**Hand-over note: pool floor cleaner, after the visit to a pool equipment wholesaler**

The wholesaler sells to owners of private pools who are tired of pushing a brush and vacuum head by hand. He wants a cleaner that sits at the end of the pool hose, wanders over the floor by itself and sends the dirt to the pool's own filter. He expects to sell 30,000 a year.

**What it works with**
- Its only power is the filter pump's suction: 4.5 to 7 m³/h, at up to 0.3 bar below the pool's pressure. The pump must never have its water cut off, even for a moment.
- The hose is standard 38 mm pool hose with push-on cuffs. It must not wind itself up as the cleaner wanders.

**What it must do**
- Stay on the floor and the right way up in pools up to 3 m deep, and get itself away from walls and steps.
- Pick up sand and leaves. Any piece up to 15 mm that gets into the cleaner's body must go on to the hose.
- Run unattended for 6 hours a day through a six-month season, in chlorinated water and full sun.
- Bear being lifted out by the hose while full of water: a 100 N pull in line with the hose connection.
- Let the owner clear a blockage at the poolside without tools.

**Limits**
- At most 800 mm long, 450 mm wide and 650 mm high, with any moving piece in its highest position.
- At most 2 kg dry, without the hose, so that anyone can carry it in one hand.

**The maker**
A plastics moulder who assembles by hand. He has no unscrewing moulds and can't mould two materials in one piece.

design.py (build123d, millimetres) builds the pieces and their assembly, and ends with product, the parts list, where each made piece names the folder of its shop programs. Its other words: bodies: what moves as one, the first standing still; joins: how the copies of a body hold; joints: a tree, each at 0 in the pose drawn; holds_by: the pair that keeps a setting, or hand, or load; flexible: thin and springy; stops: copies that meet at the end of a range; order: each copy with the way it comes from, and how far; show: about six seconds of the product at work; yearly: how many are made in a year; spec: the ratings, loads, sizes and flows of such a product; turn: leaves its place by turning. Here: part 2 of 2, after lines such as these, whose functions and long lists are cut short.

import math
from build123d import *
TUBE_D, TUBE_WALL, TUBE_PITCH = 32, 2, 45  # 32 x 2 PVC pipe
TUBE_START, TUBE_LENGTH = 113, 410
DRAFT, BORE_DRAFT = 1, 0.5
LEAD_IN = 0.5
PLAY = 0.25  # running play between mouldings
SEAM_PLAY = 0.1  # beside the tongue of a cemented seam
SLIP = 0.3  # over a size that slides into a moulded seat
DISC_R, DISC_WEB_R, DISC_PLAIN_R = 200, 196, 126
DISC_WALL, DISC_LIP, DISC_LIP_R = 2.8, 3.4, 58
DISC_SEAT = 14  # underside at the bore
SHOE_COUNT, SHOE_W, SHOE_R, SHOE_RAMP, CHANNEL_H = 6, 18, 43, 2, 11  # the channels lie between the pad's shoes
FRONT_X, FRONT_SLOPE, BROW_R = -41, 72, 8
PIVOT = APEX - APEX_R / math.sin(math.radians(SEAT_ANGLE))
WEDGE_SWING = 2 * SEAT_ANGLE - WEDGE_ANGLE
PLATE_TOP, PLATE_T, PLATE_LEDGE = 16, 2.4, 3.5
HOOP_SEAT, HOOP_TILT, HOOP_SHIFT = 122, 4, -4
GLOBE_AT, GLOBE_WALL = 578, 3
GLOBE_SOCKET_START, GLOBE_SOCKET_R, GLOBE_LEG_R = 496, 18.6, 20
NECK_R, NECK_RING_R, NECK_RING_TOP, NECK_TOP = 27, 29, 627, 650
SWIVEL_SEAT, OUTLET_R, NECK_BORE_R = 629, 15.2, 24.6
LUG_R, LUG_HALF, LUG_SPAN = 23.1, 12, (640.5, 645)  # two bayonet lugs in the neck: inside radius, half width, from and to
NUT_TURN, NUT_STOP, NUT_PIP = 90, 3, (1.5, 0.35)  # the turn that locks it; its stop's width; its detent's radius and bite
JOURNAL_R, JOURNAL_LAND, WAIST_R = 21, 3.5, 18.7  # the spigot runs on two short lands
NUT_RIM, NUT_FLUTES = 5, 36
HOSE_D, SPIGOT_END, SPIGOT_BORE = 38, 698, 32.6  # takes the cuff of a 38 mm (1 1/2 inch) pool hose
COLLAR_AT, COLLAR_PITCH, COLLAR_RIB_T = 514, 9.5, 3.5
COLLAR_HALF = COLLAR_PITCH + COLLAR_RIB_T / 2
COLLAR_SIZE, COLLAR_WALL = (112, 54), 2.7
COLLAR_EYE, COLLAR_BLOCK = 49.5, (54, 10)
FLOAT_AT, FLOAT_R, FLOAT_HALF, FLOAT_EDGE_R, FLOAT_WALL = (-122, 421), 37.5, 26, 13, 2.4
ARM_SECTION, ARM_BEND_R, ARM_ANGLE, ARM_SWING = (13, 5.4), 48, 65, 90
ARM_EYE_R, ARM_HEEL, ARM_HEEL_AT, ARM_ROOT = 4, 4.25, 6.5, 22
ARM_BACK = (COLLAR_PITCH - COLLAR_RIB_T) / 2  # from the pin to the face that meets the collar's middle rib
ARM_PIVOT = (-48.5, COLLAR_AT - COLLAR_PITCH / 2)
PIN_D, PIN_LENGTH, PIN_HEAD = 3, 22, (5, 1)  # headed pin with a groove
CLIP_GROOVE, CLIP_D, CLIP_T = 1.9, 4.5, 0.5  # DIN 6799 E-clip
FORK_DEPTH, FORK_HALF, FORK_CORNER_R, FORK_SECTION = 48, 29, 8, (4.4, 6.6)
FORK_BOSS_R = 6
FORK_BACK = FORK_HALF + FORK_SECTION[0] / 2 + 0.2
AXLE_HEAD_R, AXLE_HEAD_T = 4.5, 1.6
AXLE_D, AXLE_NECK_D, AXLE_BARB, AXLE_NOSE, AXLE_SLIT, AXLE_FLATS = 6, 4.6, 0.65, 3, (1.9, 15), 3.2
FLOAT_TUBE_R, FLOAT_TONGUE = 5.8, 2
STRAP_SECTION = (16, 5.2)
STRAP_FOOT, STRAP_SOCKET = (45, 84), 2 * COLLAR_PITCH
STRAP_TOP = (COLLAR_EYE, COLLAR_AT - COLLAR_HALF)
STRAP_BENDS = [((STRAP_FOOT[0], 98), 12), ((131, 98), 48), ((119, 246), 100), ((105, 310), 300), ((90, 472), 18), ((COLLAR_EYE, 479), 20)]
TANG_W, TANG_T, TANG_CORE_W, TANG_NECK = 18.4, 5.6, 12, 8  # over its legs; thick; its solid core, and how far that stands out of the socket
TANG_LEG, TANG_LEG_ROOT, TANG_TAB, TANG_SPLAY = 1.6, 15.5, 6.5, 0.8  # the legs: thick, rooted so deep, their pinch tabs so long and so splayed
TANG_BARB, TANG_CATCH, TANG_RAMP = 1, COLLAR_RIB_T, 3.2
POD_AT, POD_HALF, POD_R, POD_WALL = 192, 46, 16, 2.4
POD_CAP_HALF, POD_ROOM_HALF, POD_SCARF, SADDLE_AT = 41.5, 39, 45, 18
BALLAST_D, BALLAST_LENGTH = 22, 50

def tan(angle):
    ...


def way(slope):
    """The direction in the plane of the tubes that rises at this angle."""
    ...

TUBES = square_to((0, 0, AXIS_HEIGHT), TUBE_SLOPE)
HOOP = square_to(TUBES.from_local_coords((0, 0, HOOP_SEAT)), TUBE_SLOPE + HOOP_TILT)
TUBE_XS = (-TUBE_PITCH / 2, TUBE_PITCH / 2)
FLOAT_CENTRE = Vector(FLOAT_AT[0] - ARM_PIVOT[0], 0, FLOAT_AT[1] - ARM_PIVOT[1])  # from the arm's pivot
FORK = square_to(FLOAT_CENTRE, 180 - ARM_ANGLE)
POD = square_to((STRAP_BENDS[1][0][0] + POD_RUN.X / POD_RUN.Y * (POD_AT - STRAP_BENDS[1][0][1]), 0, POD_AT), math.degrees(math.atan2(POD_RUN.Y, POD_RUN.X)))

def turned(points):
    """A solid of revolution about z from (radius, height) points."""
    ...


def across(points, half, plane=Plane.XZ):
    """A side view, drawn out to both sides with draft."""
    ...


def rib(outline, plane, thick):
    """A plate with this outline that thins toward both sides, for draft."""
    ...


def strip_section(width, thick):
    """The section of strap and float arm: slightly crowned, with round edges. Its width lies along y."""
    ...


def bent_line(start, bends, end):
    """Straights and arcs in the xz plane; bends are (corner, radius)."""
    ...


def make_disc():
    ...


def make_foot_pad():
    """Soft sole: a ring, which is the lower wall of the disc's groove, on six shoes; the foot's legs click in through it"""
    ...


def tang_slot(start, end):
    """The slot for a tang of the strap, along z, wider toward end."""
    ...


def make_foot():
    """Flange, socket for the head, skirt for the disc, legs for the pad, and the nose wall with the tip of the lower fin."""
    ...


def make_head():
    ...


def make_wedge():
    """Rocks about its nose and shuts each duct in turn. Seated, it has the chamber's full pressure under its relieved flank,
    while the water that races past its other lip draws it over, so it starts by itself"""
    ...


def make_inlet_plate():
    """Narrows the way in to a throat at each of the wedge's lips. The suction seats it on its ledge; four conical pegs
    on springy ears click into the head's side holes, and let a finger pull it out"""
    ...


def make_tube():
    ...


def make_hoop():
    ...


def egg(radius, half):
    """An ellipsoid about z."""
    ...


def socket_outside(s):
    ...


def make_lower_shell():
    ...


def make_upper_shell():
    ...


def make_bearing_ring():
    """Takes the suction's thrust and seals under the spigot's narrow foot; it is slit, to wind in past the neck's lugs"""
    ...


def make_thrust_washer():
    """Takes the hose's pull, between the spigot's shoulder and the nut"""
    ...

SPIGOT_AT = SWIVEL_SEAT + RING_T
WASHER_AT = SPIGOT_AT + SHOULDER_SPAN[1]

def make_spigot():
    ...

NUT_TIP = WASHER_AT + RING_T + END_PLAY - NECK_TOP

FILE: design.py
def make_swivel_nut():
    """Keeps the spigot's shoulder in, with end play. A quarter turn by hand brings its lugs under the neck's, between a stop and a detent."""
    bore, skirt, outer = JOURNAL_R + 0.2, LUG_R - 0.2, NECK_BORE_R - 0.3
    low, high = (s - NECK_TOP for s in LUG_SPAN)
    (pip_r, bite), reach = NUT_PIP, LUG_HALF + NUT_STOP + SEAM_PLAY
    pip_x = LUG_HALF + pip_r - 0.6
    with BuildPart() as lug:
        add(turned([(skirt - 1, NUT_TIP), (outer - LEAD_IN, NUT_TIP), (outer, NUT_TIP + LEAD_IN), (outer, high + SLIP), (skirt - 1, high + SLIP)]))
        with BuildSketch(Plane.XZ):
            Polygon((-reach, NUT_TIP), (reach, NUT_TIP), (reach, low - 0.8), (LUG_HALF, low - PLAY), (NUT_STOP - reach, low - PLAY), (NUT_STOP - reach, 0), (-reach, 0), align=None)
        extrude(amount=-NECK_R, mode=Mode.INTERSECT)
        with BuildSketch(Plane.XY.offset(low - 1)):
            with Locations((pip_x, math.sqrt((LUG_R + bite - pip_r) ** 2 - pip_x ** 2))):
                Circle(pip_r)
        extrude(amount=high - low + 1 + SLIP)
    with BuildPart() as nut:
        add(turned([(skirt, NUT_TIP), (skirt, high + SLIP), (NECK_BORE_R - LEAD_IN, high + SLIP), (NECK_BORE_R, high + SLIP + LEAD_IN), (NECK_BORE_R, 0),
                    (NECK_R + 0.3, 0), (NECK_R + 0.2, NUT_RIM - 1.5), (NECK_R - 1.3, NUT_RIM), (0, NUT_RIM), (0, NUT_TIP)]))
        with PolarLocations(0, 2):
            add(lug.part)
        add(turned([(0, NUT_TIP), (bore + 0.18, NUT_TIP), (bore, NUT_RIM - LEAD_IN), (bore + LEAD_IN, NUT_RIM), (0, NUT_RIM)]), mode=Mode.SUBTRACT)
        with PolarLocations(NECK_R + 0.7, NUT_FLUTES, 180 / NUT_FLUTES):
            Cone(0.9, 1.1, NUT_RIM, align=(Align.CENTER, Align.CENTER, Align.MIN), mode=Mode.SUBTRACT)
    return nut.part


# ---------------------------------------------------------------- collar, float, strap
def collar_bore():
    low, high = (socket_outside(COLLAR_AT + z) + SLIP / 2 for z in (-COLLAR_HALF, COLLAR_HALF))
    return turned([(0, -COLLAR_HALF - 1), (low, -COLLAR_HALF - 1), (high, COLLAR_HALF - 0.3), (high + 0.3, COLLAR_HALF), (high + 0.3, COLLAR_HALF + 1), (0, COLLAR_HALF + 1)])


def arm_notch():
    """The room for the float arm's root: its floor and its back are the arm's two stops."""
    x, z, width = ARM_PIVOT[0], ARM_PIVOT[1] - COLLAR_AT, ARM_SECTION[0] + 2 * PLAY
    with BuildPart() as notch:
        with BuildSketch(Plane.XY.offset(z + ARM_BACK + 0.05)):
            with Locations((x + ARM_HEEL - 0.05, 0)):
                Rectangle(15, width, align=(Align.MAX, Align.CENTER))
        extrude(amount=-COLLAR_HALF, taper=-BORE_DRAFT)
        with Locations(Plane.XZ * Pos(x, z)):
            Cylinder(ARM_EYE_R + 0.18, width - 0.05)
    return notch.part


def collar_slot():
    """The slot for the strap's upper tang, through the two lower ribs."""
    return Pos(COLLAR_EYE, 0, 0) * tang_slot(STRAP_SOCKET - COLLAR_HALF, -COLLAR_HALF - 1)


def make_collar():
    sleeve, (reach, half) = GLOBE_SOCKET_R + COLLAR_WALL + 0.2, COLLAR_BLOCK
    with BuildPart() as collar:
        with BuildSketch(mode=Mode.PRIVATE) as outline:
            SlotOverall(*COLLAR_SIZE)
        for k in (-1, 0, 1):
            add(rib(outline.sketch_local, Plane.XY.offset(k * COLLAR_PITCH), COLLAR_RIB_T))
        with GridLocations(TUBE_PITCH, 0, 2, 1):
            Cylinder(sleeve, 2 * COLLAR_PITCH)
        # webs at the waist and behind the arm; blocks for the arm's pin and the strap's tang
        for start, end, low in ((-4, 4, -COLLAR_PITCH), (-reach, -TUBE_PITCH / 2 - sleeve + 1, 0)):
            add(across([(start, low), (end, low), (end, COLLAR_PITCH), (start, COLLAR_PITCH)], 1.5))
        for start, end, wide in ((-reach, -TUBE_PITCH / 2 - GLOBE_SOCKET_R + 2, half), (COLLAR_EYE + TANG_T / 2 - 0.5, reach + 0.4, TANG_W / 2 - 1)):
            add(across([(start, -COLLAR_PITCH), (end, -COLLAR_PITCH), (end, 0), (start, 0)], wide))
        with GridLocations(TUBE_PITCH, 0, 2, 1):
            add(collar_bore(), mode=Mode.SUBTRACT)
        add([arm_notch(), collar_slot()], mode=Mode.SUBTRACT)
        with Locations(Plane.XZ * Pos(ARM_PIVOT[0], ARM_PIVOT[1] - COLLAR_AT)):
            Cylinder(PIN_D / 2 + 0.1, 2 * half + 1, mode=Mode.SUBTRACT)
    return collar.part


CLIP_AT = 2 * COLLAR_BLOCK[1] + SLIP  # under the pin's head


def make_pivot_pin():
    """Runs free in arm and collar; its head and an E-clip keep it in"""
    r, (head_d, head_t), groove = PIN_D / 2, PIN_HEAD, CLIP_AT + CLIP_T + 0.05
    with BuildPart() as pin:
        add(turned([(0, -head_t), (head_d / 2 - 0.3, -head_t), (head_d / 2, 0.3 - head_t), (head_d / 2, 0), (r, 0), (r, CLIP_AT), (CLIP_GROOVE / 2, CLIP_AT), (CLIP_GROOVE / 2, groove),
                    (r, groove), (r, PIN_LENGTH - 0.4), (r - 0.4, PIN_LENGTH), (0, PIN_LENGTH)]))
    return pin.part


def make_pin_clip():
    with BuildPart() as clip:
        with BuildSketch():
            Circle(CLIP_D / 2)
            Circle(CLIP_GROOVE / 2, mode=Mode.SUBTRACT)
            Rectangle(CLIP_D, 0.85 * CLIP_GROOVE, align=(Align.MIN, Align.CENTER), mode=Mode.SUBTRACT)
        extrude(amount=CLIP_T)
    return clip.part


FORK_BASE = FORK.from_local_coords((FORK_DEPTH, 0, 0))
ARM_CORNER = (0, FORK_BASE.Z - FORK_BASE.X / tan(ARM_ANGLE))


def make_float_arm():
    width, thick = ARM_SECTION
    face = FLOAT_HALF + 2 * PLAY
    with BuildPart() as arm:
        # root: the eye, and a heel on each side that meets the collar; the high one is three ribs
        with BuildSketch(Plane.XZ):
            Circle(ARM_EYE_R)
            Polygon((ARM_EYE_R, 0), (-ARM_BACK, 0), (-ARM_BACK, -ARM_HEEL_AT - 1.5), (0, -ARM_ROOT), (ARM_HEEL, -ARM_HEEL_AT), align=None)
        extrude(amount=width / 2 + 1, both=True)
        with BuildSketch():
            Polygon((0, width / 2), (-5, width / 2 - 0.25), (-5, 0.25 - width / 2), (0, -width / 2), (5, 0.25 - width / 2), (5, width / 2 - 0.25), align=None)
        extrude(amount=30, both=True, mode=Mode.INTERSECT)
        with BuildSketch(Plane.YZ.offset(thick / 2 + 0.05)):
            with Locations((0, 1 - ARM_EYE_R)), GridLocations(2 * width / 5, 0, 2, 1):
                Rectangle(width / 6, ARM_ROOT, align=(Align.CENTER, Align.MAX))
        extrude(amount=ARM_HEEL, taper=-3, mode=Mode.SUBTRACT)
        sweep(Plane.XY.offset(-ARM_HEEL_AT) * strip_section(width - 0.6, thick), bent_line((0, -ARM_HEEL_AT), [(ARM_CORNER, ARM_BEND_R)], (FORK_BASE.X, FORK_BASE.Z)))
        with Locations(Plane.XZ):
            Cylinder((PIN_D + SLIP) / 2, width + 1, mode=Mode.SUBTRACT)
        # fork, with an eye for the axle on each prong
        with BuildLine(FORK, mode=Mode.PRIVATE) as line:
            FilletPolyline((0, FORK_HALF), (FORK_DEPTH, FORK_HALF), (FORK_DEPTH, -FORK_HALF), (0, -FORK_HALF), radius=FORK_CORNER_R)
        with BuildSketch(Plane(FORK.from_local_coords((0, FORK_HALF, 0)), x_dir=(0, 1, 0), z_dir=FORK.x_dir)):
            Ellipse(FORK_SECTION[0] / 2, FORK_SECTION[1] / 2)
        sweep(path=line.wire())
        boss = turned([(0, face), (FORK_BOSS_R - 1.5, face), (FORK_BOSS_R - 0.5, face + 0.2), (FORK_BOSS_R, face + 1), (FORK_BOSS_R, FORK_BACK - 1.2), (AXLE_HEAD_R + 0.3, FORK_BACK), (0, FORK_BACK)])
        for y, shank in ((-1, AXLE_D), (1, AXLE_NECK_D)):
            with Locations(Plane(FLOAT_CENTRE, z_dir=(0, y, 0))):
                add(boss)
                Cylinder((shank + SLIP) / 2, FORK_BACK + 1, align=(Align.CENTER, Align.CENTER, Align.MIN), mode=Mode.SUBTRACT)
    return arm.part


def make_float_axle():
    """Goes through fork and float and ties the prongs together; its split end clicks out behind the far one."""
    r, catch, (slit, deep) = AXLE_NECK_D / 2, FORK_BACK + SLIP, AXLE_SLIT
    with BuildPart() as axle:
        add(turned([(0, catch), (r + AXLE_BARB, catch), (r + AXLE_BARB, catch + 0.6), (r - 0.3, catch + AXLE_NOSE), (0, catch + AXLE_NOSE)]))
        Box(2 * AXLE_D, AXLE_FLATS, 4 * catch, mode=Mode.INTERSECT)
        with BuildSketch(Plane.XZ) as section:
            Polygon((0, -FORK_BACK - AXLE_HEAD_T), (AXLE_HEAD_R, -FORK_BACK - AXLE_HEAD_T), (AXLE_HEAD_R, -FORK_BACK), (AXLE_D / 2, -FORK_BACK),
                    (AXLE_D / 2, FLOAT_HALF - 0.3), (r, FLOAT_HALF + PLAY), (r, catch), (0, catch), align=None)
            fillet(section.vertices().sort_by_distance((AXLE_HEAD_R, -FORK_BACK - AXLE_HEAD_T, 0))[0], AXLE_HEAD_T - 0.3)
        revolve(axis=Axis.Z)
        with BuildSketch(Plane.XZ):
            with Locations((0, catch)):
                SlotOverall(2 * deep, slit, rotation=90)
        extrude(amount=AXLE_D, both=True, mode=Mode.SUBTRACT)
    return axle.part


def float_body(inset):
    """One half of the float, solid."""
    r, top = FLOAT_R - inset, FLOAT_HALF - inset
    with BuildPart() as part:
        with BuildSketch(Plane.XZ) as sketch:
            Polygon((0, 0), (r, 0), (r - top * tan(DRAFT), top - 1), (FORK_BOSS_R + 2, top), (0, top), align=None)
            fillet(sketch.vertices().sort_by_distance((r, top, 0))[0], FLOAT_EDGE_R - inset)
        revolve(axis=Axis.Z)
    return part.part


def float_cup():
    """Half of the float, with half of the tube that keeps the water round the axle out of it."""
    r, lean = AXLE_D / 2 + PLAY, FLOAT_HALF * tan(BORE_DRAFT)
    with BuildPart() as cup:
        add(float_body(0))
        add(float_body(FLOAT_WALL), mode=Mode.SUBTRACT)
        add(turned([(0, 0), (FLOAT_TUBE_R, 0), (FLOAT_TUBE_R + lean, FLOAT_HALF - 1), (0, FLOAT_HALF - 1)]))
        add(turned([(0, 0), (r + lean, 0), (r, FLOAT_HALF - LEAD_IN), (r + LEAD_IN, FLOAT_HALF), (0, FLOAT_HALF)]), mode=Mode.SUBTRACT)
    return cup.part


FLOAT_SEAMS = [(FLOAT_R - FLOAT_WALL, FLOAT_R), (AXLE_D / 2 + PLAY + FLOAT_HALF * tan(BORE_DRAFT), FLOAT_TUBE_R)]  # inside and outside radius of skin and tube


def make_float_tongue_cup():
    with BuildPart() as cup:
        add(float_cup())
        for inner, outer in FLOAT_SEAMS:
            mid = (inner + outer) / 2
            add(turned([(inner, 0), (inner + FLOAT_TONGUE * tan(DRAFT), -FLOAT_TONGUE), (mid - FLOAT_TONGUE * tan(2), -FLOAT_TONGUE), (mid, 0)]))
    return cup.part


def make_float_rebate_cup():
    deep = FLOAT_TONGUE + SLIP
    with BuildPart() as cup:
        add(float_cup())
        for inner, outer in FLOAT_SEAMS:
            mid = (inner + outer) / 2 + SEAM_PLAY
            add(turned([(inner - 1, 0), (mid, 0), (mid - deep * tan(2), deep), (inner - 1, deep)]), mode=Mode.SUBTRACT)
    return cup.part


def tang():
    """A solid plug along +z that bears the strap's bending. Two legs run back from its tip: a pull drives their barbs
    deeper in, and finger and thumb pinch their ends, which stand out of the socket, to free it."""
    edge, core, catch, end = TANG_W / 2, TANG_CORE_W / 2, TANG_CATCH + 0.1, STRAP_SOCKET - 0.1
    leg, tab = edge - TANG_LEG, edge + TANG_SPLAY
    side = [(core, -TANG_NECK), (core, TANG_LEG_ROOT), (leg, TANG_LEG_ROOT), (leg, -0.5), (tab - TANG_LEG, -TANG_TAB), (tab, -TANG_TAB), (edge, -0.5),
            (edge, catch), (edge + TANG_BARB, catch), (edge + TANG_BARB, catch + 0.5), (edge, catch + TANG_RAMP), (edge, end - 1), (edge - 1, end)]
    with BuildPart() as plug:
        with BuildSketch(Plane.YZ) as outline:
            Polygon(*side, *[(-y, z) for y, z in reversed(side)], align=None)
            fillet([v for v in outline.vertices() if abs(v.Y - TANG_LEG_ROOT) < 0.01], 0.7)
        extrude(amount=TANG_T / 2, both=True, taper=BORE_DRAFT)
    return plug.part


def tab_room():
    """The notch in one edge of the strap, into which a leg's end is pinched."""
    core, edge = TANG_CORE_W / 2 - 0.1, STRAP_SECTION[0] / 2 + 0.5
    return across([(core, 1), (core, 0.5 - TANG_NECK), (edge, -TANG_NECK - 0.5), (edge, 1)], TANG_T, Plane.YZ)


def pod_room():
    """The room for the ballast, with two saddles; it ends short of the cap's tips, so that the weld's land runs all round."""
    with BuildPart() as room:
        add(egg(POD_R - POD_WALL, POD_HALF - POD_WALL))
        r = BALLAST_D / 2 + 0.1
        for z in (SADDLE_AT, -SADDLE_AT):
            add(turned([(r, z - 0.6), (POD_R, z - 1.2), (POD_R, z + 1.2), (r, z + 0.6)]), mode=Mode.SUBTRACT)
        with BuildSketch(Plane.XZ):
            Rectangle(3 * POD_R, 2 * POD_ROOM_HALF)
        extrude(amount=POD_R, both=True, taper=3, mode=Mode.INTERSECT)
    return room.part


def pod_span(far=POD_R + 1):
    """What lies beyond the pod's seam: this is flat along the pod, and rises through the strap in a scarf at each tip."""
    ends = [(y, POD_CAP_HALF + y / tan(POD_SCARF)) for y in (0, far)]
    with BuildPart() as span:
        with BuildSketch(Plane.YZ):
            Polygon(*ends[::-1], *[(y, -z) for y, z in ends], align=None)
        extrude(amount=far, both=True)
    return span.part


def strap_with_pod():
    """The strap's bow and the whole weight pod, solid."""
    with BuildPart() as strap:
        sweep(Plane((STRAP_FOOT[0], 0, STRAP_FOOT[1])) * strip_section(*STRAP_SECTION), bent_line(STRAP_FOOT, STRAP_BENDS, STRAP_TOP))
        with Locations(POD):
            add(egg(POD_R, POD_HALF))
    return strap.part


def make_strap():
    """The bumper strap with the near half of the weight pod."""
    notch = tab_room()
    with BuildPart() as strap:
        add(strap_with_pod())
        with Locations(Pos(STRAP_FOOT[0], 0, STRAP_FOOT[1]) * Rot(180, 0, 0), Pos(STRAP_TOP[0], 0, STRAP_TOP[1])):
            add([notch, notch.mirror(Plane.XZ)], mode=Mode.SUBTRACT)
            add(tang())
        with Locations(POD):
            for room in (pod_span(), pod_room()):
                add(room, mode=Mode.SUBTRACT)
    return strap.part


def make_pod_cap():
    """The far half of the weight pod"""
    with BuildPart() as cap:
        add(POD.location.inverse() * strap_with_pod())
        add(pod_span(), mode=Mode.INTERSECT)
        add(pod_room(), mode=Mode.SUBTRACT)
    return cap.part


def make_ballast():
    with BuildPart() as ballast:
        Cylinder(BALLAST_D / 2, BALLAST_LENGTH)
    return ballast.part


def on_tubes(x, z, y=0):
    return TUBES.location * Pos(x, y, z)


def at(x, z):
    return list(TUBES.from_local_coords((x, 0, z)))


if __name__ == "__main__":
    tube = make_tube()
    assembly = Compound(children=[
        Location() * make_head(),  # Head-1
        Location() * make_foot(),  # Foot-1
        Location() * make_foot_pad(),  # Foot pad-1
        Location() * make_disc(),  # Disc-1
        on_tubes(0, PIVOT) * Rot(0, -WEDGE_SWING / 2, 0) * make_wedge(),  # Wedge-1
        on_tubes(0, PLATE_TOP) * make_inlet_plate(),  # Inlet plate-1
        HOOP.location * Pos(HOOP_SHIFT, 0, 0) * make_hoop(),  # Hoop-1
        on_tubes(TUBE_XS[0], TUBE_START) * tube,  # Upper tube-1
        on_tubes(TUBE_XS[1], TUBE_START) * tube,  # Lower tube-1
        on_tubes(0, GLOBE_AT) * make_lower_shell(),  # Globe lower shell-1
        on_tubes(0, GLOBE_AT) * make_upper_shell(),  # Globe upper shell-1
        on_tubes(0, SWIVEL_SEAT) * make_bearing_ring(),  # Bearing ring-1
        on_tubes(0, SPIGOT_AT) * make_spigot(),  # Hose spigot-1
        on_tubes(0, WASHER_AT) * make_thrust_washer(),  # Thrust washer-1
        on_tubes(0, NECK_TOP) * make_swivel_nut(),  # Swivel nut-1
        on_tubes(0, COLLAR_AT) * make_collar(),  # Collar-1
        on_tubes(*ARM_PIVOT, -COLLAR_BLOCK[1]) * Rot(-90, 0, 0) * make_pivot_pin(),  # Pivot pin-1
        on_tubes(*ARM_PIVOT, CLIP_AT - COLLAR_BLOCK[1]) * Rot(-90, 0, 0) * make_pin_clip(),  # Pin clip-1
        on_tubes(*ARM_PIVOT) * make_float_arm(),  # Float arm-1
        on_tubes(*FLOAT_AT) * Rot(90, 0, 0) * make_float_rebate_cup(),  # Float near cup-1
        on_tubes(*FLOAT_AT) * Rot(-90, 0, 0) * make_float_tongue_cup(),  # Float far cup-1
        on_tubes(*FLOAT_AT) * Rot(-90, 0, 0) * make_float_axle(),  # Float axle-1
        TUBES.location * make_strap(),  # Strap-1
        TUBES.location * POD.location * make_pod_cap(),  # Pod cap-1
        TUBES.location * POD.location * make_ballast(),  # Ballast-1
    ])

UP, DOWN = list(TUBES.z_dir), list(-TUBES.z_dir)
YELLOW, BLUE = "#f5c814 plastic", "#0c1f78 plastic"
product = {
    "name": "Twin-tube suction pool cleaner",
    "yearly": 30000,
    "pieces": {
        "Head": {"folder": "head", "material": "ASA", "finish": YELLOW},
        "Foot": {"folder": "foot", "material": "ASA", "finish": YELLOW},
        # The TPU is a polyether grade, which bears pool water; all plastics are UV-stabilised.
        "Foot pad": {"folder": "foot_pad", "material": "TPU", "finish": BLUE},
        "Disc": {"folder": "disc", "material": "TPU", "finish": "#14296b plastic"},
        "Wedge": {"folder": "wedge", "material": "TPU", "finish": BLUE},
        "Inlet plate": {"folder": "inlet_plate", "material": "PP", "finish": BLUE},
        "Hoop": {"folder": "hoop", "material": "HDPE", "finish": YELLOW},
        "Upper tube": {"folder": "tube", "material": "PVC", "finish": "#e6d420 plastic"},
        "Lower tube": {"folder": "tube", "material": "PVC", "finish": "#0a2a8c plastic"},
        "Globe lower shell": {"folder": "globe_lower_shell", "material": "ASA", "finish": BLUE},
        "Globe upper shell": {"folder": "globe_upper_shell", "material": "ASA", "finish": BLUE},
        "Bearing ring": {"bought": "PTFE split washer 31 x 49 x 1", "material": "PTFE", "finish": "white plastic", "grams": 2.5, "flexible": True},
        "Thrust washer": {"bought": "PTFE washer 42.5 x 46 x 1", "material": "PTFE", "finish": "white plastic", "grams": 0.5},
        "Hose spigot": {"folder": "hose_spigot", "material": "PP", "finish": YELLOW},
        "Swivel nut": {"folder": "swivel_nut", "material": "ASA", "finish": YELLOW},
        "Collar": {"folder": "collar", "material": "ASA", "finish": YELLOW},
        "Pivot pin": {"bought": "headed pin 3 x 22 with a 1.9 groove for an E-clip, stainless A4", "material": "stainless steel 316", "finish": "stainless steel", "grams": 1.4},
        "Pin clip": {"bought": "DIN6799 1.9", "material": "stainless steel 316", "finish": "stainless steel"},
        "Float arm": {"folder": "float_arm", "material": "HDPE", "finish": YELLOW},
        "Float near cup": {"folder": "float_near_cup", "material": "ASA", "finish": BLUE},
        "Float far cup": {"folder": "float_far_cup", "material": "ASA", "finish": BLUE},
        "Float axle": {"folder": "float_axle", "material": "PP", "finish": YELLOW},
        "Strap": {"folder": "strap", "material": "HDPE", "finish": YELLOW},
        "Pod cap": {"folder": "pod_cap", "material": "HDPE", "finish": YELLOW},
        "Ballast": {"folder": "ballast", "material": "stainless steel 304", "finish": "stainless steel"},
    },
    "bodies": {
        "body": ["Head-1"],
        "disc": ["Disc-1"],
        "wedge": ["Wedge-1"],
        "swivel": ["Hose spigot-1"],
        "arm": ["Float arm-1", "Float axle-1"],
        "float": ["Float near cup-1", "Float far cup-1"],
    },
    "joins": [
        ["Foot pad-1", "Foot-1", "snap"],
        ["Inlet plate-1", "Head-1", "snap"],
        ["Hoop-1", "Head-1", "snap"],
        ["Strap-1", "Head-1", "snap"],
        ["Strap-1", "Collar-1", "snap"],
        ["Float axle-1", "Float arm-1", "snap"],
        ["Upper tube-1", "Head-1", "snap"],
        ["Lower tube-1", "Head-1", "snap"],
        ["Upper tube-1", "Globe lower shell-1", "snap"],
        ["Lower tube-1", "Globe lower shell-1", "snap"],
        # the bayonet's detent
        ["Swivel nut-1", "Globe upper shell-1", "snap"],
        # solvent cement for ASA
        ["Foot-1", "Head-1", "glue"],
        ["Collar-1", "Globe lower shell-1", "glue"],
        ["Globe upper shell-1", "Globe lower shell-1", "glue"],
        ["Float near cup-1", "Float far cup-1", "glue"],
        # A hot-plate weld on a closed land 2.4 wide; the plate has a window for the ballast. Each rim is moulded 0.6 higher, which melts away
        ["Pod cap-1", "Strap-1", "weld"],
    ],
    "joints": [
        {"name": "disc", "type": "hinge", "on": "body", "moves": "disc", "at": [0, 0, DISC_SEAT + DISC_LIP / 2], "axis": [0, 0, 1]},
        # The wedge has no pin: the flow holds its nose in the notch, and with the pump off it hangs on its stubs
        {"name": "wedge", "type": "hinge", "on": "body", "moves": "wedge", "at": at(0, PIVOT), "axis": [0, 1, 0], "range": [0, WEDGE_SWING], "holds_by": "load"},
        # In air the float's weight holds the arm on its lower stop, in water its lift on the upper one
        {"name": "float arm", "type": "hinge", "on": "body", "moves": "arm", "at": at(*ARM_PIVOT), "axis": [0, 1, 0], "range": [0, ARM_SWING], "holds_by": "load"},
        {"name": "float", "type": "hinge", "on": "arm", "moves": "float", "at": at(*FLOAT_AT), "axis": [0, 1, 0]},
        {"name": "swivel", "type": "hinge", "on": "body", "moves": "swivel", "at": at(0, NECK_TOP), "axis": UP},
    ],
    "stops": [
        {"joint": "wedge", "at": 0, "between": ["Wedge-1", "Head-1"]},
        {"joint": "wedge", "at": WEDGE_SWING, "between": ["Wedge-1", "Head-1"]},
        {"joint": "float arm", "at": 0, "between": ["Float arm-1", "Collar-1"]},
        {"joint": "float arm", "at": ARM_SWING, "between": ["Float arm-1", "Collar-1"]},
    ],
    "order": [
        {"put": ["Head-1"]},
        {"put": ["Foot-1"], "from": [0, 0, -1], "travel": 80},
        {"put": ["Wedge-1"], "path": [list(-TUBES.z_dir * 58), [0, 0, -90]]},
        {"put": ["Inlet plate-1"], "path": [list(-TUBES.z_dir * 4), list(-way(FRONT_SLOPE) * 30), [0, 0, -60]]},
        {"put": ["Hoop-1"], "path": [list(HOOP.x_dir * -90), list(TUBES.z_dir * 90)]},
        {"put": ["Upper tube-1", "Lower tube-1"], "from": UP, "travel": 40},
        {"group": "strap", "steps": [
            {"put": ["Strap-1"]},
            {"put": ["Ballast-1"], "from": [0, 1, 0], "travel": 30},
            {"put": ["Pod cap-1"], "from": [0, 1, 0], "travel": 30},
        ]},
        {"put": ["@strap"], "path": [list(TUBES.z_dir * 22), list(TUBES.x_dir * 5)]},
        {"group": "float", "steps": [
            {"put": ["Float far cup-1"]},
            {"put": ["Float near cup-1"], "from": [0, -1, 0], "travel": 20},
        ]},
        {"group": "globe", "steps": [
            {"put": ["Globe lower shell-1"]},
            {"put": ["Globe upper shell-1"], "from": UP, "travel": 20},
            {"put": ["Bearing ring-1"], "from": UP, "travel": 40},
            {"put": ["Hose spigot-1"], "from": UP, "travel": 40},
            {"put": ["Thrust washer-1"], "from": UP, "travel": 80},
            {"put": ["Swivel nut-1"], "turn": {"at": at(0, NECK_TOP), "axis": UP, "angle": NUT_TURN}, "from": UP, "travel": 80},
            {"put": ["Collar-1"], "from": DOWN, "travel": 40},
            {"put": ["Float arm-1"], "from": DOWN, "travel": 30},
            {"put": ["Pivot pin-1"], "from": [0, -1, 0], "travel": 45},
            {"put": ["Pin clip-1"], "from": list(-TUBES.x_dir), "travel": 15},
        ]},
        {"put": ["@globe"], "from": UP, "travel": 40},
        {"put": ["@float"], "from": list(TUBES.from_local_coords(FORK.x_dir * -1) - TUBES.origin), "travel": 60},
        {"put": ["Float axle-1"], "from": [0, -1, 0], "travel": 75},
        {"put": ["Disc-1"], "from": [0, 0, -1], "travel": 30},
        {"put": ["Foot pad-1"], "from": [0, 0, -1], "travel": 30},
    ],
    # No motor, cable or board: the pool's pump drives the wedge by its suction.
    "spec": {
        "size": [706, 2 * DISC_R, 546],
        "grams": 1700,
        # The pool's pump draws 4.5 to 7 m3/h at up to 0.3 bar below the pool's pressure; one tube is always open.
        "flows": [{"of": "water", "bar": 0.3, "in": [0, 0, CHANNEL_H], "out": at(0, SPIGOT_END - 4), "bore": 15}],
        # lifted out of the pool by its hose, full of water
        "loads": [{"on": "Hose spigot-1", "newtons": 100, "way": UP, "at": at(0, SPIGOT_END)}],
    },
    "show": [
        {"move": {"wedge": WEDGE_SWING * (1 - beat % 2), "disc": 5 * (beat + 1), "swivel": 15 * (beat + 1), "float": 30 * (beat + 1),
                  "float arm": round(ARM_SWING * math.sin(math.pi * (beat + 1) / 24) ** 2)}, "seconds": 0.25, "steady": True}
        for beat in range(24)
    ],
}
